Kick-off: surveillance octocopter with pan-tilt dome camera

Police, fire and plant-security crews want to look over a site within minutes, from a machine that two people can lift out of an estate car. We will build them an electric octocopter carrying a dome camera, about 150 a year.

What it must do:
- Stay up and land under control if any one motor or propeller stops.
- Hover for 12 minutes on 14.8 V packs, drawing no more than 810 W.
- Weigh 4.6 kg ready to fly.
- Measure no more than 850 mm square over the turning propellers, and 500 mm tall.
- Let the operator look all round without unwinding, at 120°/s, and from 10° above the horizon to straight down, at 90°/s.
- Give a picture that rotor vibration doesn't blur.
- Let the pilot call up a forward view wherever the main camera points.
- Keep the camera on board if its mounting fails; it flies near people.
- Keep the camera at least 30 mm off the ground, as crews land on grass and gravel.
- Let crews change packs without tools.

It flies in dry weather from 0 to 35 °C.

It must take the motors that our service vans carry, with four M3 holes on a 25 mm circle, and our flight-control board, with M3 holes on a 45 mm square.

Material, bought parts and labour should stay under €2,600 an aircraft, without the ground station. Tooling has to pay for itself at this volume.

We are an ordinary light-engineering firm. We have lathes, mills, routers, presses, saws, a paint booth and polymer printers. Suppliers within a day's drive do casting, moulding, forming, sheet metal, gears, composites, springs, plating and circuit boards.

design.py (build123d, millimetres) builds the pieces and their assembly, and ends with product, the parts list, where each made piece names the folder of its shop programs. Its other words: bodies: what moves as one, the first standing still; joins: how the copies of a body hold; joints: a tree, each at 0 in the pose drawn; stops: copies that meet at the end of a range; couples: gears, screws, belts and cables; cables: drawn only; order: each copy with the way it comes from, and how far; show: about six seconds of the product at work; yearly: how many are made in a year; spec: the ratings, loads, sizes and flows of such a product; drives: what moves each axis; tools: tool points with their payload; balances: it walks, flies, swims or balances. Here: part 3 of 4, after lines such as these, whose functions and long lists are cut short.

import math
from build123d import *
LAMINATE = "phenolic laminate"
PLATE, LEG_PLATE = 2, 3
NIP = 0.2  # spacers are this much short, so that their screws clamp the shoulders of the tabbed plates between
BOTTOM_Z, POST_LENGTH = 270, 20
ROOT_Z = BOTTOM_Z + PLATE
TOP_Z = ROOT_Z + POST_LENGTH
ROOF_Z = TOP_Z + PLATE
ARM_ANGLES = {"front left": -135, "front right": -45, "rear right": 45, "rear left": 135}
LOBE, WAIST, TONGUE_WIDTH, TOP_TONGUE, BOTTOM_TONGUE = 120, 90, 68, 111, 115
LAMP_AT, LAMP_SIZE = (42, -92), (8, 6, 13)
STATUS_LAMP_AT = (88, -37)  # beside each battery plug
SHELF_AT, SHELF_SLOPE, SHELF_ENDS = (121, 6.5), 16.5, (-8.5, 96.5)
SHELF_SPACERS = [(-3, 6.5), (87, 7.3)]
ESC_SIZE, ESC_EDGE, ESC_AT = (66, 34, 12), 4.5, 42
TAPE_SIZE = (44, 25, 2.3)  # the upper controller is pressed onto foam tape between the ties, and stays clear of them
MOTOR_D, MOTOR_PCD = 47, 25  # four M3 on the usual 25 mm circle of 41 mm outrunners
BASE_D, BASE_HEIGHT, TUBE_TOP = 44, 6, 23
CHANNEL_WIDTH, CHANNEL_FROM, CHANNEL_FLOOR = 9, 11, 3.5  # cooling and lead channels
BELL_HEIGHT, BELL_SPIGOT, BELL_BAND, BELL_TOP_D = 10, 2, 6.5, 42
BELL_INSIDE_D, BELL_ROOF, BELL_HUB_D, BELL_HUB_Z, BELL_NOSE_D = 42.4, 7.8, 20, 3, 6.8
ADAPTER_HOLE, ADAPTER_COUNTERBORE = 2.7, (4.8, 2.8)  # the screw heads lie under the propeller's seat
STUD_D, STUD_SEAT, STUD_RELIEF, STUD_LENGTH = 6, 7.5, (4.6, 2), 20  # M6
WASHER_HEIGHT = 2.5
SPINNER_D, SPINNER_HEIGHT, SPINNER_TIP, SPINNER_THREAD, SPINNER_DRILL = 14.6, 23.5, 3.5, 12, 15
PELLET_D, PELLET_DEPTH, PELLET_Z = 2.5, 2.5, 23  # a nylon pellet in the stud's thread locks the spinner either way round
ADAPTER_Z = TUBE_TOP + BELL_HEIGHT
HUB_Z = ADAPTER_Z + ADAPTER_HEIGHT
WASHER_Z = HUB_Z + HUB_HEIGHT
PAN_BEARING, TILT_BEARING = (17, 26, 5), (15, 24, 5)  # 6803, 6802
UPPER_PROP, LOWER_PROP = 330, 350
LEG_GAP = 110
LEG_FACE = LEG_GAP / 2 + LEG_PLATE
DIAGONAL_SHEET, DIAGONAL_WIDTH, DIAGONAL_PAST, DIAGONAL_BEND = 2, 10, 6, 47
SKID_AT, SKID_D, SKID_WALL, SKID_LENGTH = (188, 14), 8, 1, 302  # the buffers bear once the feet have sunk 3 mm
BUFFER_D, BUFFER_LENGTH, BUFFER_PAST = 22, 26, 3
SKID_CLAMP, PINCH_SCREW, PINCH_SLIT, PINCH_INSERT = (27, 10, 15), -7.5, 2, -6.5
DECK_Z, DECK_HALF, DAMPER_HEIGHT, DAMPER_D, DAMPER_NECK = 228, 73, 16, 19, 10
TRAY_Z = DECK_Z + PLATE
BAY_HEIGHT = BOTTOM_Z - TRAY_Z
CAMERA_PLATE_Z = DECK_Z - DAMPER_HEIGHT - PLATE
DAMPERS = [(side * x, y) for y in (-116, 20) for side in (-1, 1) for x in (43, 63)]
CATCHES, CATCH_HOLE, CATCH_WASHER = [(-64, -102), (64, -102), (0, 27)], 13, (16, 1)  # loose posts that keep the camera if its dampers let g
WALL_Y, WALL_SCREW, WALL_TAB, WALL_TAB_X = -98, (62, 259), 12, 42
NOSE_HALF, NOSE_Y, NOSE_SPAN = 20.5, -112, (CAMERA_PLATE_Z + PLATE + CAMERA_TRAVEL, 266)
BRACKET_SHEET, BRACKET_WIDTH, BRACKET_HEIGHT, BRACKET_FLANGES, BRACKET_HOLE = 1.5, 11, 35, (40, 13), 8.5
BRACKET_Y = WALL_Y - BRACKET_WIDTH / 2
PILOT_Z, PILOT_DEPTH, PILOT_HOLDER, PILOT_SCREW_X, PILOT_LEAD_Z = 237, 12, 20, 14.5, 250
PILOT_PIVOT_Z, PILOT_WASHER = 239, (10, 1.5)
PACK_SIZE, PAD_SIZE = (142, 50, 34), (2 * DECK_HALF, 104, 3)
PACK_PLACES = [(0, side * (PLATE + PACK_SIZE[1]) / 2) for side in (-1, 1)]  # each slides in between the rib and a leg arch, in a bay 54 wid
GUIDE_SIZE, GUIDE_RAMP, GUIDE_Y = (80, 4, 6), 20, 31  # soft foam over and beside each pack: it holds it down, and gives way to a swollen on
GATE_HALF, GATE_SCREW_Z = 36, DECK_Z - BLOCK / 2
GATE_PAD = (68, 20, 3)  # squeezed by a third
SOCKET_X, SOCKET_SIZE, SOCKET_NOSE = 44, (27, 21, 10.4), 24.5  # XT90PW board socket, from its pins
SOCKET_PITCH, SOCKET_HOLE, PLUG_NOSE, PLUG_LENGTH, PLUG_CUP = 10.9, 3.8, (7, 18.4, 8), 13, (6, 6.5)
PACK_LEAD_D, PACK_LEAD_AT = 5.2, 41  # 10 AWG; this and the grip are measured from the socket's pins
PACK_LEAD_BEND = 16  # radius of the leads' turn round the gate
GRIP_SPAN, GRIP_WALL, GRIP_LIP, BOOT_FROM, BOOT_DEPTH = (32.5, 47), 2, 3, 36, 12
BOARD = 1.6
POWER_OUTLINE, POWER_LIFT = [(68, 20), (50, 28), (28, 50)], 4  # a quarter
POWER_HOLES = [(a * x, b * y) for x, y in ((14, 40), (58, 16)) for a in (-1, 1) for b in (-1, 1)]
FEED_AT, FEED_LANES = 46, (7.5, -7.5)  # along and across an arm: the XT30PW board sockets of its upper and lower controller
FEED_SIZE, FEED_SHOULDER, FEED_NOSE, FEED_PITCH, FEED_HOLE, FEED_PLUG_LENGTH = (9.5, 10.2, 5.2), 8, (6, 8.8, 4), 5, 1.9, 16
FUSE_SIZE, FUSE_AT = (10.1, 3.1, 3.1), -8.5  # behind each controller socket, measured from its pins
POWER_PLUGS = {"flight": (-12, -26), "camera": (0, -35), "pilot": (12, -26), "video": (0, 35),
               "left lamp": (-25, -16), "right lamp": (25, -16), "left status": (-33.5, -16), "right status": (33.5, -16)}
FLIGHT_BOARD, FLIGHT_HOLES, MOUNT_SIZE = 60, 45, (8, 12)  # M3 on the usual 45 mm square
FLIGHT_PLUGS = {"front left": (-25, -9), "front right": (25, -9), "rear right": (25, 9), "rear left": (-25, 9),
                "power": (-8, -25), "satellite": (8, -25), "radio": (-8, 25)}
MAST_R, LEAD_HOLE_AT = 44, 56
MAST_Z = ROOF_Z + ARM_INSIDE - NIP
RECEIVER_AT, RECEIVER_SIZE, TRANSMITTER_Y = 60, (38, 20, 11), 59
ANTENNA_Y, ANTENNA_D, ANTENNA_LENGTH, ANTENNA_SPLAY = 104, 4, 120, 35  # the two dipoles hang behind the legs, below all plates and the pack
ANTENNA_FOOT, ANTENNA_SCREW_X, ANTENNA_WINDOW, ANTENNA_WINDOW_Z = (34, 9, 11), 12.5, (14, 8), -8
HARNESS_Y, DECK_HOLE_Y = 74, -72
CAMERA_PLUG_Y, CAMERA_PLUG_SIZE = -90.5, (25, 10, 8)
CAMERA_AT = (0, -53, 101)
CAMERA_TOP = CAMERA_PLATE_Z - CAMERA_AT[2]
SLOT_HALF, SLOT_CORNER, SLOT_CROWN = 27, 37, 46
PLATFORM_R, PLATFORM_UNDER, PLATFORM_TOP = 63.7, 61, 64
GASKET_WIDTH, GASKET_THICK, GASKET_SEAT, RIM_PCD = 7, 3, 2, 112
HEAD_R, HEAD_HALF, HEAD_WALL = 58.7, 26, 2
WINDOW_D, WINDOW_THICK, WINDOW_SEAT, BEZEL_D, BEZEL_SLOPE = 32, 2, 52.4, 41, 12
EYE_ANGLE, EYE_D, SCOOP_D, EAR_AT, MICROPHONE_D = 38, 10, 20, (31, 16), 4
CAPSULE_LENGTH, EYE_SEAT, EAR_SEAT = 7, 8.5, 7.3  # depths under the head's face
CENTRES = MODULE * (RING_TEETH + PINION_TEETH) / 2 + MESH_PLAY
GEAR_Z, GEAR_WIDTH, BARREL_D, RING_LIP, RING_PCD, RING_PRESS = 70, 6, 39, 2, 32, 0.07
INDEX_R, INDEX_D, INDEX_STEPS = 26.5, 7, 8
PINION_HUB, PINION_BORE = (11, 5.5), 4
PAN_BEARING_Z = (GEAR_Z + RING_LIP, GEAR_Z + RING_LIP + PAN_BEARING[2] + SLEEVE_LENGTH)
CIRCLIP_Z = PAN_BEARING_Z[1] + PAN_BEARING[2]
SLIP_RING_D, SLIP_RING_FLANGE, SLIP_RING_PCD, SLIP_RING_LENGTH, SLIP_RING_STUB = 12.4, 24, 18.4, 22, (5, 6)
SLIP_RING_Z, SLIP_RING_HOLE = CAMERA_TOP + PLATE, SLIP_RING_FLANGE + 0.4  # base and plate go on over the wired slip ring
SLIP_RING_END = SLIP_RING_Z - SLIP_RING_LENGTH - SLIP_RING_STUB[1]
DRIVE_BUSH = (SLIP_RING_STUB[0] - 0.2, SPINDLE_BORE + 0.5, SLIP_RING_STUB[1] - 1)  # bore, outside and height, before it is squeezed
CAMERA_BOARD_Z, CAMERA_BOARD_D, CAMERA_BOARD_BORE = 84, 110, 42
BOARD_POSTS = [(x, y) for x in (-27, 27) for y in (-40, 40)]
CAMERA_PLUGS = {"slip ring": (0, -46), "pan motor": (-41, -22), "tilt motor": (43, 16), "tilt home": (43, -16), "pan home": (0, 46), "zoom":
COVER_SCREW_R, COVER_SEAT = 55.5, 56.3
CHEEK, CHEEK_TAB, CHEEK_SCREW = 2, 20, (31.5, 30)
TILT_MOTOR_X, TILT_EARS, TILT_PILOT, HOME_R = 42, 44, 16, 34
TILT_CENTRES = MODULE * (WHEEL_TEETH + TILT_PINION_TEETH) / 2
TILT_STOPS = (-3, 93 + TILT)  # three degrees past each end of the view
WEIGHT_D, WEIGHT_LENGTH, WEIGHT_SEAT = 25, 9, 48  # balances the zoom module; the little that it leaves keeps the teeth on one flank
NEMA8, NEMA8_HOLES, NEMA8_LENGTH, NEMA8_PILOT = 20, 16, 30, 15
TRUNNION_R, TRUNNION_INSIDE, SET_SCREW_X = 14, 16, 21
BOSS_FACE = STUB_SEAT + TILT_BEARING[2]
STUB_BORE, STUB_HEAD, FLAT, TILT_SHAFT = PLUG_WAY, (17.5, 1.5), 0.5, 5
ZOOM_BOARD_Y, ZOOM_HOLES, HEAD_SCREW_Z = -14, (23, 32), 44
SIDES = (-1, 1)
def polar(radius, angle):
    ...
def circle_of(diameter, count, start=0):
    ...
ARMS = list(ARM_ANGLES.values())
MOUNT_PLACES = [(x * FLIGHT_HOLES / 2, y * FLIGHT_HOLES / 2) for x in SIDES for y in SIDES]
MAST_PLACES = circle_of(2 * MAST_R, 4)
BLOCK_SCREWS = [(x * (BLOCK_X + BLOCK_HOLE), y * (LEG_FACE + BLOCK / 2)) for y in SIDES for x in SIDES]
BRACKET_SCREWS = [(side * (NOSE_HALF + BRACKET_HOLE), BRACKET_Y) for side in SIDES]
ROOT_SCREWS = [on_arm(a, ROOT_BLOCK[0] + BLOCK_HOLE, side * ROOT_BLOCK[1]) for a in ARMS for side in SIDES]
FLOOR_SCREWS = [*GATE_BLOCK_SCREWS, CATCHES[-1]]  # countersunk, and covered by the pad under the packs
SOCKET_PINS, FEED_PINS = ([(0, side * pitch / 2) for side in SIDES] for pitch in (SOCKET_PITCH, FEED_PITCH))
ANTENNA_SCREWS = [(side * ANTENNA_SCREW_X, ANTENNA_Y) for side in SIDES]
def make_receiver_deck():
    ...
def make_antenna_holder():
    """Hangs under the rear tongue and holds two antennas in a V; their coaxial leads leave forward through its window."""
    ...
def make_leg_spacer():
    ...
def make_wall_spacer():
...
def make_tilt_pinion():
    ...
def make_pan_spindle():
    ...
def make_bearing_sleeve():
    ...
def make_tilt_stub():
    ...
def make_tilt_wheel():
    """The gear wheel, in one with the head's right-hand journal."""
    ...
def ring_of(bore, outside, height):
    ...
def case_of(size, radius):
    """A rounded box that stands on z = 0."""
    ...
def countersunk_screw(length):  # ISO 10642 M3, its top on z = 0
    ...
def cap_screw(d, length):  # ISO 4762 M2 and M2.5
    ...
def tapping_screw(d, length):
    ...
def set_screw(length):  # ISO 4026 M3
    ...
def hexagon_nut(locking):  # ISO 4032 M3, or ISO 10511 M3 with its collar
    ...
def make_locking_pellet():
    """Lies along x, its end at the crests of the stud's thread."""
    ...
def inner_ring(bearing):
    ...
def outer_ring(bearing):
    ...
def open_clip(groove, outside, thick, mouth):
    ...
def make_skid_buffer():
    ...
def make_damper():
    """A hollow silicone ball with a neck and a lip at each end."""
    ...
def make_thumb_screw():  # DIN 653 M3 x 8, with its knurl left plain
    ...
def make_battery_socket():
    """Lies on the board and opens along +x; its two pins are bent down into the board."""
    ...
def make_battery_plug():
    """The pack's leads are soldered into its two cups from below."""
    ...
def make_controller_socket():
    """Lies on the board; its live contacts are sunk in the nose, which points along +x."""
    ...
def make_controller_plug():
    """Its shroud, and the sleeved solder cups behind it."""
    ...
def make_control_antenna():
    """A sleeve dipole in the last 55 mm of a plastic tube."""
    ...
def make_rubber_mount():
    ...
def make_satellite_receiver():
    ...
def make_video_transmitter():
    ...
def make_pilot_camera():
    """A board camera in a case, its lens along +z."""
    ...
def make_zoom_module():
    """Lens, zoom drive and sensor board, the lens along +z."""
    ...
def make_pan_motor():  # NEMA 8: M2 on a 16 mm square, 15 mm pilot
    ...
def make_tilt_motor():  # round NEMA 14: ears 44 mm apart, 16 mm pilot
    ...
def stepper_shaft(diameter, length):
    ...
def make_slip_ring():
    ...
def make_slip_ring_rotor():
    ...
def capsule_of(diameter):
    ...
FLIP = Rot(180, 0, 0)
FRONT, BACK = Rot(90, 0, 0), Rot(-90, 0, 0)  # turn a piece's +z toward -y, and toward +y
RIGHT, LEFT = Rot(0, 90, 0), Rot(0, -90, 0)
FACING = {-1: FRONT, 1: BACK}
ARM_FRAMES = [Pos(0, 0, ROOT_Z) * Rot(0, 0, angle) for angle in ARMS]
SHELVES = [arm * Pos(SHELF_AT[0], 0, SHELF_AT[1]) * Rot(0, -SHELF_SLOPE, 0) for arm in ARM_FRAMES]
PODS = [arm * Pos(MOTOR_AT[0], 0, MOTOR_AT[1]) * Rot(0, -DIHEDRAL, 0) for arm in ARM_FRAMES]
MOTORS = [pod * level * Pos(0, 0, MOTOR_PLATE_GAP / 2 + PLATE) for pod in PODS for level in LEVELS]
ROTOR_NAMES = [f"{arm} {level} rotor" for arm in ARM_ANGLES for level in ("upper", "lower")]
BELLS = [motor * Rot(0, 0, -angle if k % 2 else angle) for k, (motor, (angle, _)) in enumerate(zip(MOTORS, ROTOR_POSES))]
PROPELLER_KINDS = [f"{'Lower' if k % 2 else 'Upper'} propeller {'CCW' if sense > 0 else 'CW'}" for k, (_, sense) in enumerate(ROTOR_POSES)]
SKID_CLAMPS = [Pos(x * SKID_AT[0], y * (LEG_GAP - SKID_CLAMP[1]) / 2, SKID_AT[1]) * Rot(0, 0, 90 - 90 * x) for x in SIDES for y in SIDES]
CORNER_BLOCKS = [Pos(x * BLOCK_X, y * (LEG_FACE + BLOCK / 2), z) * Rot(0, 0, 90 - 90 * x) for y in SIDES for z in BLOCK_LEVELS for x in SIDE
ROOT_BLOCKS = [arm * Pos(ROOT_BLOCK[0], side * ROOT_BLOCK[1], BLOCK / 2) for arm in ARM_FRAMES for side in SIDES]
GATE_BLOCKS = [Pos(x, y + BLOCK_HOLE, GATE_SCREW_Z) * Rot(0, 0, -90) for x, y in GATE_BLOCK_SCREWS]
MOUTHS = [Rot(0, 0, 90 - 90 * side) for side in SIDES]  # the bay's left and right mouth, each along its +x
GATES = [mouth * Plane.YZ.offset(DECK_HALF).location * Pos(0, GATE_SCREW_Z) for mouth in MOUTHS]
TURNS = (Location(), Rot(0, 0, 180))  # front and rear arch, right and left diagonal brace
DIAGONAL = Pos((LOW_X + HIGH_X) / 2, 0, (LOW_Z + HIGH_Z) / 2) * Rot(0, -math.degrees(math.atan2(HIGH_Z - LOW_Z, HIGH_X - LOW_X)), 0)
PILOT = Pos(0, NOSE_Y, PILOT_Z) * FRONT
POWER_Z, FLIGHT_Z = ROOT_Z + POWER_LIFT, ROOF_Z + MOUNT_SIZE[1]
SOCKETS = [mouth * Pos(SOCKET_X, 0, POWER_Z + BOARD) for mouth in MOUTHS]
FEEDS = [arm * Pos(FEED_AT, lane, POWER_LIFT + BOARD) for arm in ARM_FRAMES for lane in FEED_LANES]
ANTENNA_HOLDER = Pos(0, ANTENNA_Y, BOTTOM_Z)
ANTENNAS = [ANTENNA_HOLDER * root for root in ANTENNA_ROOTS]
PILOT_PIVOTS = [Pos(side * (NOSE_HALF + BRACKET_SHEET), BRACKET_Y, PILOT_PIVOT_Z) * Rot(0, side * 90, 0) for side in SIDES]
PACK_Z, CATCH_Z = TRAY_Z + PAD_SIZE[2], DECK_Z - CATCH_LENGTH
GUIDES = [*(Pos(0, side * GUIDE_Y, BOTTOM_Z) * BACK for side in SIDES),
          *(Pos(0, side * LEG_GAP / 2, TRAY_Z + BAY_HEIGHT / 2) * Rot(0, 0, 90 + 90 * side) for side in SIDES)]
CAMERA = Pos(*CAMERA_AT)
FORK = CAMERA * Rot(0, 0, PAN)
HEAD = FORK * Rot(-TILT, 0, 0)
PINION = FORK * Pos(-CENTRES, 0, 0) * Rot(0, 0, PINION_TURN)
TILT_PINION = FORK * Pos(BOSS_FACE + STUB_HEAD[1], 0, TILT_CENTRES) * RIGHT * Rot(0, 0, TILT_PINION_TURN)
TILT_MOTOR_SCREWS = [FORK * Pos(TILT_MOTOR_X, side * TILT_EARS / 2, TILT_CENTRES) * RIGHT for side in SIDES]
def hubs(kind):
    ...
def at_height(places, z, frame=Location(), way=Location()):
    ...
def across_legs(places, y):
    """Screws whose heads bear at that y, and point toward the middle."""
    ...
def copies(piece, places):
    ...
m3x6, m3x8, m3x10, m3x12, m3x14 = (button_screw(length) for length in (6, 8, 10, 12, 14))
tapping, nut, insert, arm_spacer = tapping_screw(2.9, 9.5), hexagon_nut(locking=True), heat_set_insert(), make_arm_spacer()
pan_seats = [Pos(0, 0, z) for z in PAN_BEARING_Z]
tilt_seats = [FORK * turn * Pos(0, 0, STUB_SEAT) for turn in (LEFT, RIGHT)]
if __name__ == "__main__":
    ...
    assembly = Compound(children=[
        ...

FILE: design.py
        *copies(make_propeller_adapter(), [bell * Pos(0, 0, ADAPTER_Z) for bell in BELLS]),  # Propeller adapter
        *copies(make_locking_pellet(), [bell * Pos(0, 0, ADAPTER_Z + PELLET_Z) for bell in BELLS]),  # Locking pellet
        *copies(cap_screw(2.5, 10), [place for bell in BELLS for place in at_height(ADAPTER_SCREWS, HUB_Z - ADAPTER_COUNTERBORE[1], bell)]),  # Adapter screw
        *copies(make_upper_propeller_ccw(), hubs("Upper propeller CCW")),  # Upper propeller CCW
        *copies(make_upper_propeller_cw(), hubs("Upper propeller CW")),  # Upper propeller CW
        *copies(make_lower_propeller_ccw(), hubs("Lower propeller CCW")),  # Lower propeller CCW
        *copies(make_lower_propeller_cw(), hubs("Lower propeller CW")),  # Lower propeller CW
        *copies(make_propeller_washer(), [bell * Pos(0, 0, WASHER_Z) for bell in BELLS]),  # Propeller washer
        *copies(make_spinner(), [bell * Pos(0, 0, WASHER_Z + WASHER_HEIGHT) for bell in BELLS]),  # Spinner

        *copies(make_leg_arch(), [turn * Pos(0, -LEG_GAP / 2, 0) * FRONT for turn in TURNS]),  # Leg arch
        *copies(make_leg_brace(), [Pos(x, 0, z) * Rot(0, -slope, 0) * Pos(0, 0, -PLATE / 2) for x, z, slope in BRACE_PLACES]),  # Leg brace
        *copies(make_leg_spacer(), [Pos(x, (LEG_GAP - NIP) / 2, z) * FRONT for x, z in LEG_SPACERS]),  # Leg spacer
        *copies(m3x8, across_legs(LEG_SPACERS, -LEG_FACE) + across_legs(LEG_SPACERS, LEG_FACE)),  # Leg screw
        *copies(make_diagonal_brace(), [turn * DIAGONAL for turn in TURNS]),  # Diagonal brace
        *copies(m3x10, [turn * place for turn in TURNS for place in across_legs(DIAGONAL_SCREWS, -LEG_FACE)]),  # Brace screw
        *copies(nut, [turn * Pos(x, DIAGONAL_SHEET - (LEG_GAP - NIP) / 2, z) * BACK for turn in TURNS for x, z in DIAGONAL_SCREWS]),  # Brace nut
        *copies(make_corner_block(), CORNER_BLOCKS + ROOT_BLOCKS + GATE_BLOCKS),  # Corner block
        *copies(m3x10, [Pos(x, y * LEG_GAP / 2, z) * FACING[-y] for y in SIDES for x, z in ARCH_SCREWS]),  # Arch screw
        *copies(m3x8, at_height(BLOCK_SCREWS, ROOT_Z) + at_height(BLOCK_SCREWS, DECK_Z, way=FLIP)),  # Block screw
        *copies(m3x8, at_height(ROOT_SCREWS, BOTTOM_Z, way=FLIP)),  # Root block screw
        *copies(make_skid(), [Pos(side * SKID_AT[0], 0, SKID_AT[1]) * FRONT for side in SIDES]),  # Skid
        *copies(make_skid_clamp(), SKID_CLAMPS),  # Skid clamp
        *copies(insert, [clamp * Pos(PINCH_SCREW, 0, PINCH_INSERT) * FLIP for clamp in SKID_CLAMPS]),  # Clamp insert
        *copies(m3x14, [clamp * Pos(PINCH_SCREW, 0, SKID_CLAMP[2] / 2) for clamp in SKID_CLAMPS]),  # Pinch screw
        *copies(make_skid_buffer(), [Pos(x * SKID_AT[0], y * (SKID_LENGTH / 2 + BUFFER_PAST), SKID_AT[1]) * FACING[-y] for x in SIDES for y in SIDES]),  # Skid buffer

        Pos(0, 0, DECK_Z) * make_deck(),  # Deck-1
        Pos(0, WALL_Y + PLATE, TRAY_Z) * FRONT * make_tray_wall(),  # Tray wall-1
        *copies(make_wall_spacer(), [Pos(x, -LEG_FACE, z) * FRONT for x, z in WALL_SCREWS]),  # Wall spacer
        *copies(m3x8, [Pos(x, y, z) * way for y, way in ((-LEG_GAP / 2, BACK), (WALL_Y, FRONT)) for x, z in WALL_SCREWS]),  # Wall screw
        *copies(make_tray_bracket(), [Pos(side * NOSE_HALF, BRACKET_Y, TRAY_Z) * Rot(0, 0, 90 - 90 * side) for side in SIDES]),  # Tray bracket
        *copies(ring_of(3.2, 7, BAY_HEIGHT - BRACKET_HEIGHT), at_height(BRACKET_SCREWS, TRAY_Z + BRACKET_HEIGHT)),  # Bracket spacer
        *copies(m3x14, at_height(BRACKET_SCREWS, ROOT_Z)),  # Hanger screw
        *copies(m3x8, at_height(BRACKET_SCREWS, DECK_Z, way=FLIP)),  # Bracket screw
        *copies(nut, at_height(BRACKET_SCREWS, TRAY_Z + BRACKET_HEIGHT - BRACKET_SHEET, way=FLIP) + at_height(BRACKET_SCREWS, TRAY_Z + BRACKET_SHEET)),  # Bracket nut
        PILOT * make_pilot_camera(),  # Pilot camera-1
        PILOT * make_nose_plate(),  # Nose plate-1
        *copies(cap_screw(2, 6), at_height([(side * PILOT_SCREW_X, 0) for side in SIDES], PLATE, PILOT)),  # Nose screw
        *copies(ring_of(3.2, *PILOT_WASHER), PILOT_PIVOTS),  # Pilot washer
        *copies(m3x8, [pivot * Pos(0, 0, PILOT_WASHER[1]) for pivot in PILOT_PIVOTS]),  # Pilot screw
        *copies(make_damper(), at_height(DAMPERS, DECK_Z - DAMPER_HEIGHT / 2)),  # Damper
        Pos(0, 0, CAMERA_PLATE_Z) * make_camera_plate(),  # Camera plate-1
        *copies(make_catch_post(), at_height(CATCHES, CATCH_Z)),  # Catch post
        *copies(ring_of(3.2, *CATCH_WASHER), at_height(CATCHES, CATCH_Z, way=FLIP)),  # Catch washer
        *copies(m3x8, at_height(CATCHES, CATCH_Z - CATCH_WASHER[1], way=FLIP) + at_height(CATCHES[:2], TRAY_Z)),  # Catch screw

        Pos(0, 0, TRAY_Z) * make_battery_pad(),  # Battery pad-1
        Pos(0, PLATE / 2, TRAY_Z + BAY_HEIGHT / 2) * FRONT * make_bay_rib(),  # Bay rib-1
        *copies(make_pack_guide(), [guide * Pos(0, 0, -GUIDE_SIZE[2] / 2) for guide in GUIDES]),  # Pack guide
        *copies(countersunk_screw(8), at_height(FLOOR_SCREWS, TRAY_Z)),  # Floor screw
        *copies(make_bay_gate(), GATES),  # Bay gate
        *copies(make_gate_pad(), [gate * Pos(0, PACK_Z + PACK_SIZE[2] / 2 - GATE_SCREW_Z, -GATE_PAD[2]) for gate in GATES]),  # Gate pad
        *copies(make_thumb_screw(), [gate * Pos(0, 0, PLATE) for gate in GATES]),  # Gate screw
        *copies(case_of(PACK_SIZE, 2), at_height(PACK_PLACES, PACK_Z)),  # Battery
        *copies(make_battery_socket(), SOCKETS),  # Battery socket
        *copies(make_battery_plug(), SOCKETS),  # Battery plug
        *copies(make_plug_grip(), SOCKETS),  # Plug grip
        *copies(make_controller_socket(), FEEDS),  # Controller socket
        *copies(make_controller_plug(), FEEDS),  # Controller plug
        *copies(case_of(FUSE_SIZE, 0.3), [feed * Pos(FUSE_AT, 0, 0) for feed in FEEDS]),  # Feed fuse
        Pos(0, 0, POWER_Z) * make_power_board(),  # Power board-1
        *copies(ring_of(3.2, 6, POWER_LIFT), at_height(POWER_HOLES, ROOT_Z)),  # Board spacer
        *copies(m3x12, at_height(POWER_HOLES, BOTTOM_Z, way=FLIP)),  # Power board screw
        *copies(hexagon_nut(locking=False), at_height(POWER_HOLES, POWER_Z + BOARD)),  # Power board nut
        Pos(0, 0, FLIGHT_Z) * make_flight_board(),  # Flight board-1
        *copies(make_rubber_mount(), at_height(MOUNT_PLACES, ROOF_Z)),  # Rubber mount
        *copies(m3x6, at_height(MOUNT_PLACES, TOP_Z, way=FLIP) + at_height(MOUNT_PLACES, FLIGHT_Z + BOARD)),  # Mount screw
        Pos(0, 0, MAST_Z) * make_receiver_deck(),  # Receiver deck-1
        *copies(m3x8, at_height(MAST_PLACES, TOP_Z, way=FLIP) + at_height(MAST_PLACES, MAST_Z + PLATE)),  # Mast screw
        Pos(0, 0, MAST_Z + PLATE) * make_satellite_receiver(),  # Satellite receiver-1
        Pos(0, RECEIVER_AT, ROOF_Z) * case_of(RECEIVER_SIZE, 1),  # Control receiver-1
        ANTENNA_HOLDER * make_antenna_holder(),  # Antenna holder-1
        *copies(tapping, at_height(ANTENNA_SCREWS, ROOT_Z)),  # Antenna screw
        *copies(make_control_antenna(), ANTENNAS),  # Control antenna
        Pos(0, TRANSMITTER_Y, DECK_Z - 9) * make_video_transmitter(),  # Video transmitter-1
        Pos(0, CAMERA_PLUG_Y, TRAY_Z) * case_of(CAMERA_PLUG_SIZE, 0.5),  # Camera plug-1

        CAMERA * make_camera_base(),  # Camera base-1
        CAMERA * Pos(0, 0, CAMERA_TOP - GASKET_SEAT) * make_base_gasket(),  # Base gasket-1
        CAMERA * Pos(0, 0, GEAR_Z) * make_support_ring(),  # Support ring-1
        *copies(m3x14, at_height(RING_SCREWS, SLIP_RING_Z, CAMERA)),  # Ring screw
        *copies(tapping, at_height(RIM_SCREWS, SLIP_RING_Z, CAMERA)),  # Rim screw
        *copies(outer_ring(PAN_BEARING), [CAMERA * seat for seat in pan_seats]),  # Pan bearing outer
        *copies(inner_ring(PAN_BEARING), [CAMERA * seat for seat in pan_seats]),  # Pan bearing inner
        CAMERA * Pos(0, 0, PAN_BEARING_Z[0] + PAN_BEARING[2]) * make_bearing_sleeve(),  # Bearing sleeve-1
        CAMERA * make_slip_ring_holder(),  # Slip ring holder-1
        CAMERA * Pos(0, 0, SLIP_RING_Z) * make_slip_ring(),  # Slip ring-1
        CAMERA * Pos(0, 0, SLIP_RING_Z - SLIP_RING_LENGTH) * make_slip_ring_rotor(),  # Slip ring rotor-1
        *copies(tapping_screw(2.2, 9.5), at_height(SLIP_RING_SCREWS, SLIP_RING_Z + 2, CAMERA)),  # Slip ring screw
        FORK * make_pan_platform(),  # Pan platform-1
        FORK * make_motor_cheek(),  # Motor cheek-1
        FORK * make_bearing_cheek(),  # Bearing cheek-1
        *copies(tapping, at_height(CHEEK_SCREWS, PLATFORM_TOP, FORK)),  # Cheek screw
        FORK * make_yoke_cover(),  # Yoke cover-1
        *copies(tapping, at_height(COVER_SCREWS, COVER_SEAT, FORK)),  # Cover screw
        FORK * Pos(0, 0, PLATFORM_TOP) * make_pan_spindle(),  # Pan spindle-1
        *copies(m3x8, at_height(SPINDLE_SCREWS, PLATFORM_UNDER, FORK, FLIP)),  # Spindle screw
        FORK * Pos(0, 0, CIRCLIP_Z) * open_clip(SPINDLE_GROOVE[0], 19.9, 1.2, 3),  # Spindle circlip-1
        FORK * Pos(0, 0, SLIP_RING_END) * open_clip(*DRIVE_BUSH, 0.2),  # Drive bush-1
        FORK * Pos(-CENTRES, 0, PLATFORM_UNDER) * make_pan_motor(),  # Pan motor-1
        PINION * Pos(0, 0, PLATFORM_UNDER) * stepper_shaft(PINION_BORE, 15),  # Pan motor shaft-1
        *copies(cap_screw(2, 6), at_height(PAN_MOTOR_SCREWS, PLATFORM_TOP, FORK)),  # Pan motor screw
        PINION * Pos(0, 0, GEAR_Z) * make_pan_pinion(),  # Pan pinion-1
        PINION * Pos(PINION_BORE / 2 - FLAT + 4, 0, GEAR_Z - PINION_HUB[1] / 2) * RIGHT * set_screw(4),  # Pinion set screw-1
        TILT_PINION * Pos(TILT_SHAFT / 2 - FLAT + 4, 0, -PINION_HUB[1] / 2) * RIGHT * set_screw(4),  # Pinion set screw-2
        FORK * Pos(0, 0, CAMERA_BOARD_Z + BOARD) * FLIP * make_camera_board(),  # Camera board-1
        *copies(tapping, at_height(BOARD_POSTS, CAMERA_BOARD_Z + BOARD, FORK)),  # Camera board screw
        *copies(case_of((8, 12, 5), 0.5), [FORK * Pos(0, INDEX_R, PLATFORM_TOP), FORK * Pos(SLOT_HALF + CHEEK, -HOME_R, 0) * RIGHT * Rot(0, 0, 90)]),  # Home sensor

        FORK * Pos(TILT_MOTOR_X, 0, TILT_CENTRES) * LEFT * make_tilt_motor(),  # Tilt motor-1
        TILT_PINION * Pos(0, 0, TILT_MOTOR_X - BOSS_FACE - STUB_HEAD[1]) * FLIP * stepper_shaft(TILT_SHAFT, 12),  # Tilt motor shaft-1
        TILT_PINION * make_tilt_pinion(),  # Tilt pinion-1
        *copies(insert, TILT_MOTOR_SCREWS),  # Cheek insert
        *copies(m3x6, [place * Pos(0, 0, 1.5) for place in TILT_MOTOR_SCREWS]),  # Tilt motor screw
        *copies(outer_ring(TILT_BEARING), tilt_seats),  # Tilt bearing outer
        *copies(inner_ring(TILT_BEARING), tilt_seats),  # Tilt bearing inner
        HEAD * Pos(-BOSS_FACE, 0, 0) * RIGHT * make_tilt_stub(),  # Tilt stub-1
        HEAD * Pos(BOSS_FACE, 0, 0) * LEFT * make_tilt_wheel(),  # Tilt wheel-1
        HEAD * make_head_front(),  # Head front-1
        HEAD * make_head_rear(),  # Head rear-1
        HEAD * Pos(0, WEIGHT_SEAT, 0) * FRONT * make_counterweight(),  # Counterweight-1
        HEAD * Pos(0, WEIGHT_SEAT - WEIGHT_LENGTH, 0) * FRONT * tapping_screw(2.9, 16),  # Weight screw-1
        *copies(tapping, [HEAD * Pos(0, 3, side * HEAD_SCREW_Z) * BACK for side in SIDES]),  # Head screw
        *copies(insert, [HEAD * Pos(side * SET_SCREW_X, TRUNNION_R - 0.3, 0) * BACK for side in SIDES]),  # Trunnion insert
        HEAD * Pos(-SET_SCREW_X, TILT_BEARING[0] / 2 - FLAT + 6, 0) * BACK * set_screw(6),  # Stub set screw-1
        HEAD * Pos(SET_SCREW_X, TILT_BEARING[0] / 2 - FLAT + 6, 0) * BACK * set_screw(6),  # Tilt set screw-1
        HEAD * Pos(0, -WINDOW_SEAT, 0) * FRONT * make_lens_window(),  # Lens window-1
        HEAD * Pos(0, ZOOM_BOARD_Y, 0) * FRONT * make_zoom_module(),  # Zoom module-1
        *copies(tapping_screw(2.2, 6.5), [HEAD * Pos(x, ZOOM_BOARD_Y + BOARD, z) * BACK for x, z in ZOOM_SCREWS]),  # Zoom screw
        HEAD * EYE * Pos(0, 0, HEAD_R - EYE_SEAT) * capsule_of(EYE_D),  # Light sensor-1
        HEAD * EAR * Pos(0, 0, HEAD_R - EAR_SEAT) * capsule_of(MICROPHONE_D),  # Microphone-1
    ])

# ================================================================ product
CARBON, BLACK_ANODISED, WHITE, ALUMINIUM = "#1b1b1a plastic", "#141416 anodised", "#ececec paint", "aluminium 6061-T6"
X, Y, Z = (1, 0, 0), (0, 1, 0), (0, 0, 1)
UP, DOWN, FORE, AFT = Z, (0, 0, -1), (0, -1, 0), Y


def point(frame, x=0, y=0, z=0):
    return [round(v, 3) for v in (frame * Pos(x, y, z)).position]


def way(frame, direction, sign=1):
    return [round(sign * v, 5) for v in (frame * Pos(*direction)).position - frame.position]


def named(name, count, group=0):
    """The names of that many copies; group counts such sets from 0."""
    return [f"{name}-{group * count + k + 1}" for k in range(count)]


def made(names, material, finish):
    return {name: {"folder": name.lower().replace(" ", "_"), "material": material, "finish": finish} for name in names}


def standard(designation, *names):
    return {name: {"bought": designation} for name in names}


def unit(description, finish, grams, **more):
    return {"bought": description, "finish": finish, "grams": grams, **more}


def tapped(d, pitch, *holes):
    return [{"male": False, "d": d, "pitch": pitch, "from": list(start), "to": list(end)} for start, end in holes]


OUTRUNNER = "brushless outrunner motor 4114, 24N22P, balanced, 550 rpm/V, 14.8 V 300 W"
PAN_STEPPER = "stepper motor NEMA 8, 24 ohm coils, 18 mN m at 0.2 A, 2 W"
TILT_STEPPER = "stepper motor NEMA 14 round, 8.5 ohm coils, 70 mN m at 0.5 A, 4 W"
PROPELLER = "two-blade propeller {} mm, {}, carbon-filled polyamide, balanced, 6 mm bore"
SLIP_RING = "capsule slip ring 12.4 mm, 6 ways, 2 A"
pieces = {
    **made(["Bottom plate", "Top plate", "Dome clamp", "Arm plate", "Controller shelf", "Motor plate", "Leg arch", "Leg brace", "Skid", "Deck",
            "Tray wall", "Nose plate", "Camera plate", "Receiver deck", "Bay rib", "Bay gate"], LAMINATE, CARBON),
    **made(["Centre post", "Arm spacer", "Wall spacer", "Catch post", "Corner block", "Propeller adapter", "Propeller washer", "Spinner"],
           ALUMINIUM, BLACK_ANODISED),
    **made(["Leg spacer", "Pan spindle", "Bearing sleeve", "Tilt stub", "Tilt wheel"], ALUMINIUM, "aluminium"),
    **made(["Tray bracket", "Diagonal brace"], "aluminium 5052-H32", "aluminium"),
    **made(["Dome"], "ASA", "#ff5a00 plastic"),
    **made(["Camera base", "Pan platform", "Motor cheek", "Bearing cheek", "Yoke cover", "Head front", "Head rear"], "PA12", WHITE),
    **made(["Skid clamp", "Slip ring holder", "Plug grip", "Antenna holder"], "PA12", "black plastic"),
    **made(["Support ring"], "acetal (POM)", "white plastic"),  # white, for the reflective home sensor
    **made(["Pan pinion", "Tilt pinion", "Counterweight"], "brass C360", "brass"),
    **made(["Lens window"], "acrylic", "#45484c plastic"),  # smoked, and passes light
    **made(["Battery pad", "Gate pad", "Pack guide"], "foam", "black rubber"),  # soft closed-cell EPDM
    **made(["Base gasket"], "foam", "black rubber"),  # closed-cell EPDM; the screws and the flange inside it are bedded in silicone
    **made(["Power board", "Flight board", "Camera board"], "FR4", "green plastic"),
    # Screws in metal threads are set with medium thread locker
    **standard("ISO7380 M3x6", "Mount screw", "Tilt motor screw"),
    **standard("ISO7380 M3x8", "Post screw", "Arm screw", "Motor screw", "Leg screw", "Block screw", "Wall screw", "Bracket screw", "Mast screw",
               "Spindle screw", "Root screw", "Root block screw", "Catch screw", "Pilot screw"),
    **standard("ISO10642 M3x8", "Floor screw"),
    **standard("ISO7380 M3x10", "Dome screw", "Arch screw", "Brace screw"),
    **standard("ISO7380 M3x14", "Hanger screw", "Pinch screw", "Ring screw"),
    **standard("ISO4762 M2.5x10", "Adapter screw"),
    **standard("ISO4762 M2x6", "Nose screw", "Pan motor screw"),
    **standard("ISO10511 M3", "Bracket nut", "Brace nut"),
    **standard("ISO4026 M3x4", "Pinion set screw"),
    **standard("ISO4026 M3x6", "Stub set screw", "Tilt set screw"),
    **standard("TAPPING 2.2x6.5", "Zoom screw"),
    **standard("TAPPING 2.2x9.5", "Slip ring screw"),
    **standard("TAPPING 2.9x9.5", "Cover screw", "Cheek screw", "Camera board screw", "Head screw", "Rim screw", "Antenna screw"),
    **standard("TAPPING 2.9x16", "Weight screw"),
    **standard("INSERT M3x4", "Trunnion insert", "Cheek insert", "Clamp insert"),
    **standard("BEARING 6803", "Pan bearing outer", "Pan bearing inner"),
    **standard("BEARING 6802", "Tilt bearing outer", "Tilt bearing inner"),
    "Motor base": unit(OUTRUNNER, BLACK_ANODISED, 30, threads=tapped(3, 0.5, *[((x, y, 0), (x, y, BASE_HEIGHT)) for x, y in circle_of(MOTOR_PCD, 4, 45)])),
    "Stator": unit(OUTRUNNER, "copper", 72),
    "Magnet ring": unit(OUTRUNNER, "#141416 paint", 38),
    "Motor bell": unit(OUTRUNNER, BLACK_ANODISED, 22, threads=tapped(2.5, 0.45, *[((x, y, BELL_HEIGHT), (x, y, BELL_HUB_Z)) for x, y in ADAPTER_SCREWS])),
    **{f"{level} propeller {sense}": unit(PROPELLER.format(size, hand), "#202022 plastic", grams, material="PA6")
       for level, size, grams in (("Upper", f"{UPPER_PROP} x 165", 23), ("Lower", f"{LOWER_PROP} x 175", 24))
       for sense, hand in (("CCW", "right-hand"), ("CW", "left-hand"))},
    "Spindle circlip": unit("snap ring SW 17 x 1.2", "blackened steel", 0.9, material="spring steel", flexible=True),
    "Locking pellet": unit("nylon thread-locking pellet 2.5 mm", "white plastic", 0.015, material="PA6"),
    "Grommet": unit("open rubber grommet for a 22 mm hole in 2 mm sheet", "black rubber", 1.5, material="rubber"),
    # The bush turns the slip ring's rotor without loading it sideways; its slit takes the leads, so that their plug needn't pass it
    "Drive bush": unit("slit soft rubber bush, 5 long, for a 5 mm shaft in a 14 mm bore", "black rubber", 0.9, material="rubber"),
    "Pilot washer": unit("nylon washer 3.2 x 10 x 1.5", "#8d97a3 plastic", 0.1, material="PA6"),
    "Bracket spacer": unit("nylon spacer 3.2 x 7 x 5", "black plastic", 0.2, material="PA6"),
    "Power board screw": unit("nylon button head screw M3 x 12", "black plastic", 0.13, material="PA6",  # its head lies over a pack
                              threads=[{"male": True, "d": 3, "pitch": 0.5, "from": [0, 0, 0], "to": [0, 0, -12]}]),
    "Power board nut": unit("nylon hexagon nut M3", "black plastic", 0.05, material="PA6",  # secured with a dab of silicone
                            threads=tapped(3, 0.5, ((0, 0, 0), (0, 0, 2.4)))),
    "Board spacer": unit("nylon spacer 3.2 x 6 x 4", "white plastic", 0.1, material="PA6"),
    "Skid buffer": unit("push-on skid buffer 22 x 26 for 8 mm tube", "#2a2c2e rubber", 6, material="rubber"),
    "Damper": unit("gimbal damper ball 19 x 16 for 10 mm holes", "#26292c rubber", 2.5, material="silicone"),
    "Rubber mount": unit("rubber mount 8 x 12, M3 at both ends", "black rubber", 1.5,
                         threads=tapped(3, 0.5, ((0, 0, 0), (0, 0, 5)), ((0, 0, MOUNT_SIZE[1]), (0, 0, MOUNT_SIZE[1] - 5)))),
    "Speed controller": unit("brushless speed controller 30 A, 2S to 4S, with 3.5 mm motor sockets, in shrink sleeve", "#2e2f33 plastic", 30),
    "Battery": unit("lithium polymer battery 4S 14.8 V 6600 mAh 15C, with protection and thermistor", "#22262e plastic", 540),
    "Controller tape": unit("double-sided acrylic foam pad 44 x 25 x 2.3, for 120 C", "black rubber", 1.5, material="foam"),
    "Cable tie": unit("cable tie 3.6 x 140, weatherproof", "black plastic", 0.5, material="PA6", flexible=True),
    "Catch washer": unit("wide washer 3.2 x 16 x 1", "blackened steel", 1.5, material="steel"),
    "Gate screw": unit("knurled thumb screw DIN 653 M3 x 8, with nylon locking patch", "blackened steel", 2.6, material="steel",
                       threads=[{"male": True, "d": 3, "pitch": 0.5, "from": [0, 0, 0], "to": [0, 0, -8]}]),
    "Battery socket": unit("right-angle board socket XT90PW, 90 A peak", "#d9b310 plastic", 11),
    "Battery plug": unit("anti-spark plug XT90, 90 A peak", "#d9b310 plastic", 8),
    "Controller socket": unit("right-angle board socket XT30PW-F, 30 A peak", "black plastic", 1.3),
    "Controller plug": unit("plug XT30U-M, 30 A peak", "black plastic", 1),
    "Feed fuse": unit("surface-mounted fuse 30 A, 32 V or more, 10.1 x 3.1 x 3.1", "white plastic", 0.3),
    "Camera plug": unit("latching wire-to-wire connector, 2 x 3 ways, 3 mm pitch, 5 A", "black plastic", 3),
    "Position lamp": unit("LED position lamp 12 V 0.5 W", "white plastic", 2),
    "Status lamp": unit("red LED signal lamp 12 V 0.5 W", "#c0281e plastic", 2),
    "Satellite receiver": unit("GNSS receiver with compass, 5 V 0.4 W", "black plastic", 28),
    "Control receiver": unit("2.4 GHz diversity control receiver with two U.FL sockets, 5 V 0.5 W", "#30343a plastic", 12),
    "Control antenna": unit("2.4 GHz dipole antenna in a tube 4 x 120, on 400 mm of coaxial lead with U.FL plug", "black plastic", 2),
    "Video transmitter": unit("5.8 GHz video transmitter with sound channel and antenna, 12 V 3 W", "black plastic", 28),
    "Pilot camera": unit("cased board camera with M12 lens, 12 V 1 W", "#24272a plastic", 30, threads=[
        *tapped(2, 0.4, *[((side * PILOT_SCREW_X, 0, 0), (side * PILOT_SCREW_X, 0, -5)) for side in SIDES]),
        *tapped(3, 0.5, *[[(side * x, PILOT_PIVOT_Z - PILOT_Z, NOSE_Y - BRACKET_Y) for x in (NOSE_HALF, NOSE_HALF - 6)] for side in SIDES])]),
    "Zoom module": unit("camera module with motor zoom lens and microphone amplifier, 12 V 2.5 W", "black plastic", 48),
    "Light sensor": unit("day and night light sensor 10 mm", "#2e3034 plastic", 1),
    "Microphone": unit("electret microphone 4 mm", "#55524c plastic", 0.3),
    "Home sensor": unit("reflective optical sensor, 3.3 V 0.05 W", "black plastic", 1),
    "Pan motor": unit(PAN_STEPPER, "blackened steel", 56, threads=tapped(2, 0.4, *[((x + CENTRES, y, 0), (x + CENTRES, y, -4)) for x, y in PAN_MOTOR_SCREWS])),
    "Pan motor shaft": unit(PAN_STEPPER, "steel", 2.3),
    "Tilt motor": unit(TILT_STEPPER, "blackened steel", 55),
    "Tilt motor shaft": unit(TILT_STEPPER, "steel", 4),
    "Slip ring": unit(SLIP_RING, "black plastic", 7),
    "Slip ring rotor": unit(SLIP_RING, "black plastic", 2),
}
pieces["Propeller adapter"]["threads"] = [{"male": True, "d": STUD_D, "pitch": 1, "from": [0, 0, STUD_TOP], "to": [0, 0, RELIEF_Z + STUD_RELIEF[1]]}]
pieces["Spinner"]["threads"] = tapped(STUD_D, 1, ((0, 0, 0), (0, 0, SPINNER_THREAD)))

PROPELLERS = [f"{kind}-{PROPELLER_KINDS[:k + 1].count(kind)}" for k, kind in enumerate(PROPELLER_KINDS)]
ROTOR_PARTS = ("Motor bell", "Magnet ring", "Propeller adapter", "Locking pellet", "Propeller washer", "Spinner")
bodies = {
    "frame": ["Bottom plate-1"],
    **{name: [*(f"{part}-{k + 1}" for part in ROTOR_PARTS), *named("Adapter screw", 4, k), PROPELLERS[k]]
       for k, name in enumerate(ROTOR_NAMES)},
    "fork": ["Pan platform-1", "Motor cheek-1", "Bearing cheek-1", "Yoke cover-1", "Pan spindle-1", "Spindle circlip-1", "Slip ring rotor-1", "Pan motor-1",
             "Tilt motor-1", "Camera board-1", "Drive bush-1", *named("Tilt bearing outer", 2), *named("Cheek insert", 2),
             *named("Pan bearing inner", 2), *named("Cover screw", 4), *named("Spindle screw", 3), *named("Pan motor screw", 4),
             *named("Camera board screw", 4), *named("Cheek screw", 4), *named("Home sensor", 2), *named("Tilt motor screw", 2)],
    "pinion": ["Pan pinion-1", "Pan motor shaft-1", "Pinion set screw-1"],
    "tilt pinion": ["Tilt pinion-1", "Tilt motor shaft-1", "Pinion set screw-2"],
    "head": ["Head front-1", "Head rear-1", "Tilt stub-1", "Tilt wheel-1", *named("Tilt bearing inner", 2), "Stub set screw-1", "Tilt set screw-1",
             "Counterweight-1", "Weight screw-1", "Lens window-1",
             "Zoom module-1", "Light sensor-1", "Microphone-1", *named("Head screw", 2), *named("Trunnion insert", 2), *named("Zoom screw", 4)],
}

joins = [
    *([f"Locking pellet-{k + 1}", f"Propeller adapter-{k + 1}", "press"] for k in range(len(MOTORS))),
    *(join for k in range(len(ARMS)) for upper, lower in [named("Speed controller", 2, k)] for join in (
        [f"Controller tape-{k + 1}", f"Controller shelf-{k + 1}", "glue"], [upper, f"Controller tape-{k + 1}", "glue"],
        [lower, f"Controller shelf-{k + 1}", "glue"],  # thin double-sided tape keeps it from sliding in its ties
        *([tie, lower, "tie"] for tie in named("Cable tie", 2, k)))),
    *(join for n in range(1, len(FEEDS) + 1) for join in (
        [f"Controller socket-{n}", "Power board-1", "solder"],
        [f"Feed fuse-{n}", "Power board-1", "solder"],
        [f"Controller plug-{n}", f"Controller socket-{n}", "press"])),  # held by its spring contacts, and pulled by hand
    *([f"Skid clamp-{k + 1}", f"Skid-{k // 2 + 1}", "clamp"] for k in range(4)),
    *([f"Skid buffer-{k + 1}", f"Skid-{k // 2 + 1}", "press"] for k in range(4)),
    *([damper, plate, "snap"] for damper in named("Damper", 8) for plate in ("Deck-1", "Camera plate-1")),
    *(join for n in (1, 2) for join in (
        [f"Gate pad-{n}", f"Bay gate-{n}", "glue"], [f"Position lamp-{n}", "Top plate-1", "glue"], [f"Battery socket-{n}", "Power board-1", "solder"],
        [f"Status lamp-{n}", "Top plate-1", "glue"], [f"Control antenna-{n}", "Antenna holder-1", "glue"], [f"Plug grip-{n}", f"Battery plug-{n}", "glue"],
        [f"Pack guide-{n}", "Bottom plate-1", "glue"], [f"Pack guide-{n + 2}", f"Leg arch-{n}", "glue"],
        [f"Tilt bearing outer-{n}", ("Bearing cheek-1", "Motor cheek-1")[n - 1], "glue"],
        [f"Battery plug-{n}", f"Battery socket-{n}", "press"],  # held by its spring contacts, and pulled by hand
        [f"Pan bearing outer-{n}", "Support ring-1", "press"], [f"Pan bearing inner-{n}", "Pan spindle-1", "press"])),
    *([grommet, plate, "snap"] for grommet, plate in zip(named("Grommet", 7), ["Top plate-1"] * 4 + ["Bottom plate-1"] * 2 + ["Deck-1"])),
    # The knurled inserts are melted in
    *([insert, f"Skid clamp-{n}", "press"] for n, insert in enumerate(named("Clamp insert", 4), 1)),
    *([insert, "Head front-1", "press"] for insert in named("Trunnion insert", 2)),
    *([insert, "Motor cheek-1", "press"] for insert in named("Cheek insert", 2)),
    # These four stick by double-sided foam tape, and peel off for a change
    ["Satellite receiver-1", "Receiver deck-1", "glue"], ["Control receiver-1", "Top plate-1", "glue"], ["Video transmitter-1", "Deck-1", "glue"],
    ["Camera plug-1", "Deck-1", "glue"],
    ["Battery pad-1", "Deck-1", "glue"], ["Base gasket-1", "Camera base-1", "glue"], ["Spindle circlip-1", "Pan spindle-1", "snap"],
    ["Drive bush-1", "Pan spindle-1", "press"], ["Slip ring rotor-1", "Drive bush-1", "press"],
    ["Home sensor-1", "Pan platform-1", "glue"], ["Home sensor-2", "Motor cheek-1", "glue"],
    ["Tilt bearing inner-1", "Tilt stub-1", "press"], ["Tilt bearing inner-2", "Tilt wheel-1", "press"],
    *([part, "Head front-1", "glue"] for part in ("Lens window-1", "Light sensor-1", "Microphone-1")),
]

joints = [
    *({"name": name, "type": "hinge", "on": "frame", "moves": name, "at": point(motor, z=TUBE_TOP / 2), "axis": way(PODS[k // 2], Z)}
      for k, (name, motor) in enumerate(zip(ROTOR_NAMES, MOTORS))),
    {"name": "pan", "type": "hinge", "on": "frame", "moves": "fork", "at": point(CAMERA, z=PAN_BEARING_Z[1]), "axis": Z},  # endless, through the slip ring
    {"name": "pinion", "type": "hinge", "on": "fork", "moves": "pinion", "at": point(PINION, z=PLATFORM_UNDER), "axis": Z},
    {"name": "tilt", "type": "hinge", "on": "fork", "moves": "head", "at": point(CAMERA), "axis": way(FORK, X), "range": list(TILT_STOPS)},
    {"name": "tilt pinion", "type": "hinge", "on": "fork", "moves": "tilt pinion", "at": point(FORK, TILT_MOTOR_X, 0, TILT_CENTRES), "axis": way(FORK, X)},
]
drives = [
    *({"joint": name, "by": [f"Stator-{k + 1}", f"Magnet ring-{k + 1}"], "rated": 0.2, "peak": 0.36, "speed": 6500 * 6, "brake": False}
      for k, name in enumerate(ROTOR_NAMES)),
    {"joint": "pan", "by": ["Pan motor-1", "Pan motor shaft-1"], "rated": 0.05, "peak": 0.065, "speed": 120, "brake": False},
    # The tilt motor runs at half its rated current, to stay cool: 35 mN m, geared 4 to 1
    {"joint": "tilt", "by": ["Tilt motor-1", "Tilt motor shaft-1"], "rated": 0.08, "peak": 0.12, "speed": 90, "brake": False},
]


# ---------------------------------------------------------------- wiring
CORE_COLOURS = ("red", "black", "white", "grey", "yellow", "blue", "green", "brown")


def lead(d, colour, *stations):
    """Each station is (body, frame, point, direction)."""
    through = [[body, point(frame, *at), way(frame, Vector(direction).normalized())] for body, frame, at, direction in stations]
    return {"d": d, "finish": f"{colour} rubber", "through": through}


def bundle(count, *stations):
    """Cores of 1 mm that lie round a common path."""
    radius, across, heading = 0.5 / math.sin(math.pi / count), None, None
    cores = [{"d": 1, "finish": f"{colour} rubber", "through": []} for colour in CORE_COLOURS[:count]]
    for body, frame, at, direction in stations:
        before, heading = heading, Vector(way(frame, Vector(direction).normalized()))
        across = across - (before + heading) * (across.dot(heading) / (1 + before.dot(heading))) if before else Plane((0, 0, 0), z_dir=heading).x_dir
        section = Plane(point(frame, *at), across, heading).location
        for core, (x, y) in zip(cores, circle_of(2 * radius, count)):
            core["through"].append([body, point(section, x, y), way(section, Z)])
    return cores


def route(body, frame, *steps):
    return [(body, frame, at, direction) for at, direction in steps]


def arm_wiring(k):
    """Supply, signal and phase leads of one arm's two controllers."""
    arm, shelf, plug = ARM_FRAMES[k], SHELVES[k], FLIGHT_PLUGS[list(ARM_ANGLES)[k]]
    inner, outer = ESC_AT - ESC_SIZE[0] / 2, ESC_AT + ESC_SIZE[0] / 2
    back = (-1, 0, 0)
    for level, up in enumerate((1, -1)):
        height, lift = (POST_LENGTH - 3.6, TAPE_SIZE[2]) if up > 0 else (2.2, 0)  # over the root spacer, or under the shelf
        middle = up * (PLATE / 2 + lift + ESC_SIZE[2] / 2)
        for (_, pin), colour in zip(FEED_PINS, ("red", "black")):
            lane = FEED_LANES[level] + pin
            yield lead(3, colour, *route("frame", FEEDS[2 * k + level], ((FEED_SHOULDER + FEED_PLUG_LENGTH, pin, FEED_SIZE[2] / 2), X)),
                       *route("frame", arm, ((98, lane, height), X), ((LOBE - 5, lane, height), X)), *route("frame", shelf, ((inner, lane, middle), X)))
        lane = -FEED_LANES[level]
        yield lead(1.4, "white", *route("frame", Location(), ((plug[0], plug[1] + up * 1.3, FLIGHT_Z + BOARD), UP)),
                   *route("frame", arm, ((LEAD_HOLE_AT - 14, lane / 2, FLIGHT_Z - ROOT_Z + 12), X), ((LEAD_HOLE_AT - 4, lane / 2, POST_LENGTH + 6), DOWN),
                          ((LEAD_HOLE_AT + 6, lane, POST_LENGTH - 3.6), X), ((100, lane, height + (up > 0)), X), ((LOBE - 5, lane, height + (up > 0)), X)),
                   *route("frame", shelf, ((inner, lane, middle), X)))
        for lane in (-2.95, 0, 2.95):
            channel = CHANNEL_FLOOR + 1.7
            yield lead(2.9, "black", *route("frame", MOTORS[2 * k + level], ((-19, up * lane, channel), back), ((-26, up * lane, channel), back)),
                       *route("frame", shelf, ((SHELF_ENDS[1] + 6, 2 * lane, up * 2.65), back), ((SHELF_SPACERS[1][0], 2 * lane, up * 2.65), back),
                              ((outer, 2 * lane, up * (4.3 + lift)), back)))


def battery_wiring(mouth, socket):
    """From the plug down through its grip's boot, and round the gate to the pack."""
    for pole, (_, pin), colour in zip(SIDES, SOCKET_PINS, ("red", "black")):
        z = PACK_Z + 10 + 2.8 * pole
        yield lead(PACK_LEAD_D, colour, *route("frame", socket, *(((PACK_LEAD_AT, pin, h), DOWN) for h in ((SOCKET_SIZE[2] - PLUG_CUP[0]) / 2, -BOOT_DEPTH))),
                   *route("frame", mouth, ((PACK_SIZE[0] / 2 + PACK_LEAD_BEND, 27, z), AFT), ((PACK_SIZE[0] / 2, 44, z), (-1, 0, 0))))


def antenna_wiring(side, antenna):
    """From the antenna forward under the bottom plate, and up through two grommets to the receiver."""
    hole = polar(LEAD_HOLE_AT + 1, 90 - 45 * side)
    return lead(1.2, "grey", *route("frame", antenna, ((0, 0, 0), DOWN), ((0, 0, -6), DOWN)),
                *route("frame", Location(), ((side * 2, ANTENNA_Y - 6, BOTTOM_Z + ANTENNA_WINDOW_Z + 1), FORE), ((side * 5, HARNESS_Y + 8, BOTTOM_Z - 7), FORE),
                       ((side * 5, HARNESS_Y, ROOT_Z), UP), ((side * 16, 64, LOOM_Z - 3), (side, -1, 0)), ((side * 34.5, 46, LOOM_Z - 3), (side, -1, 0)),
                       ((*hole, ROOF_Z), UP), ((side * 32, 52, ROOF_Z + 8), (-side, 1.5, 0)),
                       ((side * RECEIVER_SIZE[0] / 2, RECEIVER_AT, ROOF_Z + RECEIVER_SIZE[2] / 2), (-side, 0, 0))))


def from_power_board(name):
    return (*POWER_PLUGS[name], POWER_Z + BOARD), UP


def from_flight_board(name):
    return (*FLIGHT_PLUGS[name], FLIGHT_Z + BOARD), UP


def from_camera_board(name):
    return (*CAMERA_PLUGS[name], CAMERA_BOARD_Z), DOWN


def through_platform(name):
    return (*CAMERA_PLUGS[name], PLATFORM_UNDER - 2), DOWN


def on_frame(count, *steps):
    return bundle(count, *route("frame", Location(), *steps))


def on_fork(count, *steps):
    return bundle(count, *route("fork", FORK, *steps))


LOOM_Z, CAMERA_PLUG_Z = TOP_Z - 4, TRAY_Z + CAMERA_PLUG_SIZE[2] / 2
# Rails, sources and loads:
#   14.8 V, 170 A peak: two packs -> 10 AWG, XT90 plugs (85 A each) -> power board -> eight 30 A fuses -> XT30 plugs, 16 AWG -> eight 30 A controllers
#     -> 16 AWG -> motors (21 A each)
#   12 V, 1.2 A, held down to 12.5 V at the packs: converter behind its own 3 A fuse -> a resettable fuse for each branch: dome camera (0.75 A, through
#     its plug and the slip ring), video transmitter (0.5 A), pilot camera (0.2 A), four lamps and the sounder (0.35 A)
#   5 V, 0.5 A: converter behind its own 2 A fuse -> flight board (3.3 V on board) -> satellite receiver, control receiver (a coaxial lead to each antenna)
#   Flight board: one throttle lead to each controller; the camera bus, the video select, lamp and sounder lines and the battery's voltage pass
#     through its supply lead. Each kind of lead has a JST GH socket of its own size: throttles 4 ways, control receiver 5 (four cores),
#     satellite receiver 6, supply 8
#   State: it switches the lamps and the sounder by a transistor each on the power board. The lamps burn steadily while the rotors are disarmed, and
#     flash while they are armed; the sounder warns before arming, and beeps while the craft stands armed or a pack is low
#   Camera board: a current-regulating microstep driver for each stepper (pan 0.2 A, tilt 0.25 A, half at standstill), an input for each home sensor,
#     and supply, commands, sound and video of the zoom module
#   Stop: the radio's kill switch drops all eight throttle signals; the battery plugs are the hard disconnect. There are no brakes or fans.
cables = [
    *(cable for k in range(len(ARMS)) for cable in arm_wiring(k)),
    *(cable for mouth, socket in zip(MOUTHS, SOCKETS) for cable in battery_wiring(mouth, socket)),
    *(antenna_wiring(side, antenna) for side, antenna in zip(SIDES, ANTENNAS)),
    *on_frame(8, from_power_board("flight"), ((-17, -35, LOOM_Z), (-1, -1.5, 0)), ((-30, -45, LOOM_Z - 1), (-1, -0.1, 0)), ((-39, -44, ROOF_Z + 2), UP),
             ((-22, -36, FLIGHT_Z + 18), (1, 0.7, 0)), (from_flight_board("power")[0], DOWN)),
    *on_frame(6, from_flight_board("satellite"), ((16, -37, MAST_Z - 6), (0, -0.3, 1)), ((14, -31, MAST_Z + 7), (-0.3, 1, 0)),
              ((11.5, -22.2, MAST_Z + 7), (-0.45, 0.9, 0))),
    *on_frame(4, from_flight_board("radio"), ((-10, 35, FLIGHT_Z + 13), AFT), ((-10, 42, FLIGHT_Z + 1), DOWN), ((-10, RECEIVER_AT - 10, ROOF_Z + 6), AFT)),
    *on_frame(6, from_power_board("camera"), ((0, -46, LOOM_Z), FORE), ((-3, -HARNESS_Y, ROOT_Z), DOWN), ((-24, -82, TRAY_Z + 15), (0, -0.5, -1)),
              ((-CAMERA_PLUG_SIZE[0] / 2, CAMERA_PLUG_Y, CAMERA_PLUG_Z), X)),
    *on_frame(6, ((CAMERA_PLUG_SIZE[0] / 2, CAMERA_PLUG_Y, CAMERA_PLUG_Z), X), ((22, -83, TRAY_Z + 8), AFT), ((10, -74, TRAY_Z + 11), (-1, 0, 0)),
              ((0, DECK_HOLE_Y + 1, DECK_Z), (0, 0.3, -1)), ((0, CAMERA_AT[1], CAMERA_PLATE_Z + PLATE + 2), DOWN)),
    *on_frame(3, from_power_board("pilot"), ((8, -38, LOOM_Z), FORE), ((3, -HARNESS_Y, ROOT_Z), DOWN), ((0, -90, PILOT_LEAD_Z), FORE),
              ((0, NOSE_Y + PILOT_DEPTH, PILOT_LEAD_Z), FORE)),
    *on_frame(4, from_power_board("video"), ((6, 46, LOOM_Z), AFT), ((0, HARNESS_Y + 2, ROOT_Z), DOWN), ((0, 81, DECK_Z + 4), DOWN),
              ((0, TRANSMITTER_Y + 12, DECK_Z - 4.5), FORE)),
    *(core for side, name in zip(SIDES, ("left lamp", "right lamp")) for core in on_frame(
        2, from_power_board(name), ((side * 21, -28, LOOM_Z - 3), FORE), ((side * 19, -58, LOOM_Z - 3), FORE), ((side * 26, -84, LOOM_Z - 3), (side, -1.5, 0)),
        ((side * (LAMP_AT[0] - LAMP_SIZE[0] / 2), LAMP_AT[1], LOOM_Z - 3), (side, 0, 0)))),
    *(core for side, name in zip(SIDES, ("left status", "right status")) for core in on_frame(
        2, from_power_board(name), ((side * 44, -18, LOOM_Z), (side, -0.3, 0)), ((side * 72, -30, LOOM_Z), (side, -0.7, 0)),
        ((side * (STATUS_LAMP_AT[0] - LAMP_SIZE[1] / 2), STATUS_LAMP_AT[1], LOOM_Z), (side, 0, 0)))),
    *on_fork(6, ((0, 0, SLIP_RING_END), DOWN), ((0, 2.5, 69), DOWN), ((0, -4.5, 62.3), FORE), ((0, -35, 62.3), FORE), ((0, -46, 73), UP),
            (from_camera_board("slip ring")[0], UP)),
    *on_fork(4, from_camera_board("pan motor"), through_platform("pan motor"), ((-42, -20, 44), DOWN), ((-CENTRES, -NEMA8 / 2, 36), AFT)),
    *on_fork(4, from_camera_board("tilt motor"), through_platform("tilt motor"), ((TILT_MOTOR_X + 5, 12.7, TILT_CENTRES + 12.7), (0.2, -0.5, -1))),
    *on_fork(3, from_camera_board("tilt home"), through_platform("tilt home"), ((40, -30, 45), (-0.2, -0.7, -1)),
             ((SLOT_HALF + CHEEK + 2.5, -HOME_R, 6), DOWN)),
    *on_fork(3, from_camera_board("pan home"), ((0, 46, 75), DOWN), ((0, 38, PLATFORM_TOP + 2.5), FORE), ((0, INDEX_R + 6, PLATFORM_TOP + 2.5), FORE)),
    *bundle(6, *route("fork", FORK, from_camera_board("zoom"), through_platform("zoom"), ((-46, 15, 20), (-0.2, -0.5, -1)), ((-BOSS_FACE - 5, 0, 0), X)),
         *route("head", HEAD, ((-TRUNNION_INSIDE + 2, 0, 0), X), ((-3, ZOOM_BOARD_Y + BOARD, 0), FORE))),
    *(core for sensor, depth, x in ((EYE, EYE_SEAT, -4), (EAR, EAR_SEAT, 5)) for core in bundle(
        2, *route("head", HEAD * sensor, ((0, 0, HEAD_R - depth), DOWN)),
        *route("head", HEAD, ((x, -22, -24), AFT), ((x, -9, -23), AFT), ((x, -5, -17), UP), ((x, ZOOM_BOARD_Y + BOARD, -12), FORE)))),
]


# ---------------------------------------------------------------- order of assembly
def put(names, side=None, travel=30, **more):
    return {"put": [names] if isinstance(names, str) else list(names), **({"from": list(side), "travel": travel} if side else {}), **more}


def group(name, *steps):
    return {"group": name, "steps": list(steps)}


def bearing(kind, n):
    return [f"{kind} bearing outer-{n}", f"{kind} bearing inner-{n}"]


def motor_steps(k):
    n, out, back = k + 1, way(MOTORS[k], Z), way(MOTORS[k], Z, -1)
    return group(f"motor {n}", put([f"{part}-{n}" for part in ("Motor base", "Stator", "Magnet ring", "Motor bell")]), put(f"Propeller adapter-{n}", out),
                 put(f"Locking pellet-{n}", way(BELLS[k], X), 6), put(named("Adapter screw", 4, k), out),
                 put(f"Motor plate-{n}", back), put(named("Motor screw", 4, k), back))


def arm_steps(k):
    left, right = way(ARM_FRAMES[k], Y), way(ARM_FRAMES[k], Y, -1)
    upper, lower = 2 * k + 1, 2 * k + 2
    return [motor_steps(2 * k), motor_steps(2 * k + 1),
            group(f"shelf {k + 1}", put(f"Controller shelf-{k + 1}"), put(f"Speed controller-{lower}", way(SHELVES[k], Z, -1)),
                  put(named("Cable tie", 2, k), in_place="threaded"), put(f"Controller tape-{k + 1}", way(SHELVES[k], Z)),
                  put(f"Speed controller-{upper}", way(SHELVES[k], Z))),
            group(f"arm {k + 1}", put(f"Arm plate-{upper}"), put(named("Arm spacer", 3, k), left, 60), put(named("Arm screw", 3, k), right),
                  put(f"@shelf {k + 1}", left, 60), put(f"@motor {upper}", left, 60), put(f"@motor {lower}", left, 60),
                  put(f"Arm plate-{lower}", left), put(named("Arm screw", 3, k + len(ARMS)), left)),
            put(f"@arm {k + 1}", UP, 40), put(f"Root screw-{upper}", right), put(f"Root screw-{lower}", left),
            put(named("Controller plug", 2, k), way(ARM_FRAMES[k], X), FEED_NOSE[0] + 2)]


FORK_RIGHT, FORK_LEFT, HEAD_BACK, HEAD_FRONT = way(FORK, X), way(FORK, X, -1), way(HEAD, Y), way(HEAD, Y, -1)
order = [
    put("Bottom plate-1"), put(["Grommet-5", "Grommet-6"], UP), put(named("Pack guide", 2), DOWN),
    put(named("Centre post", 12), UP), put(named("Post screw", 12), DOWN),
    put(named("Corner block", 8, 1), UP), put(named("Root block screw", 8), DOWN),
    # All heavy joints are soldered on the bench, with the board preheated and both its sides in view; from here on, leads are only plugged in
    group("power", put("Power board-1"), put(named("Battery socket", 2), UP), put(named("Feed fuse", 8), UP), put(named("Controller socket", 8), UP)),
    put(named("Board spacer", 8), UP), put("@power", UP), put(named("Power board screw", 8), DOWN), put(named("Power board nut", 8), UP),
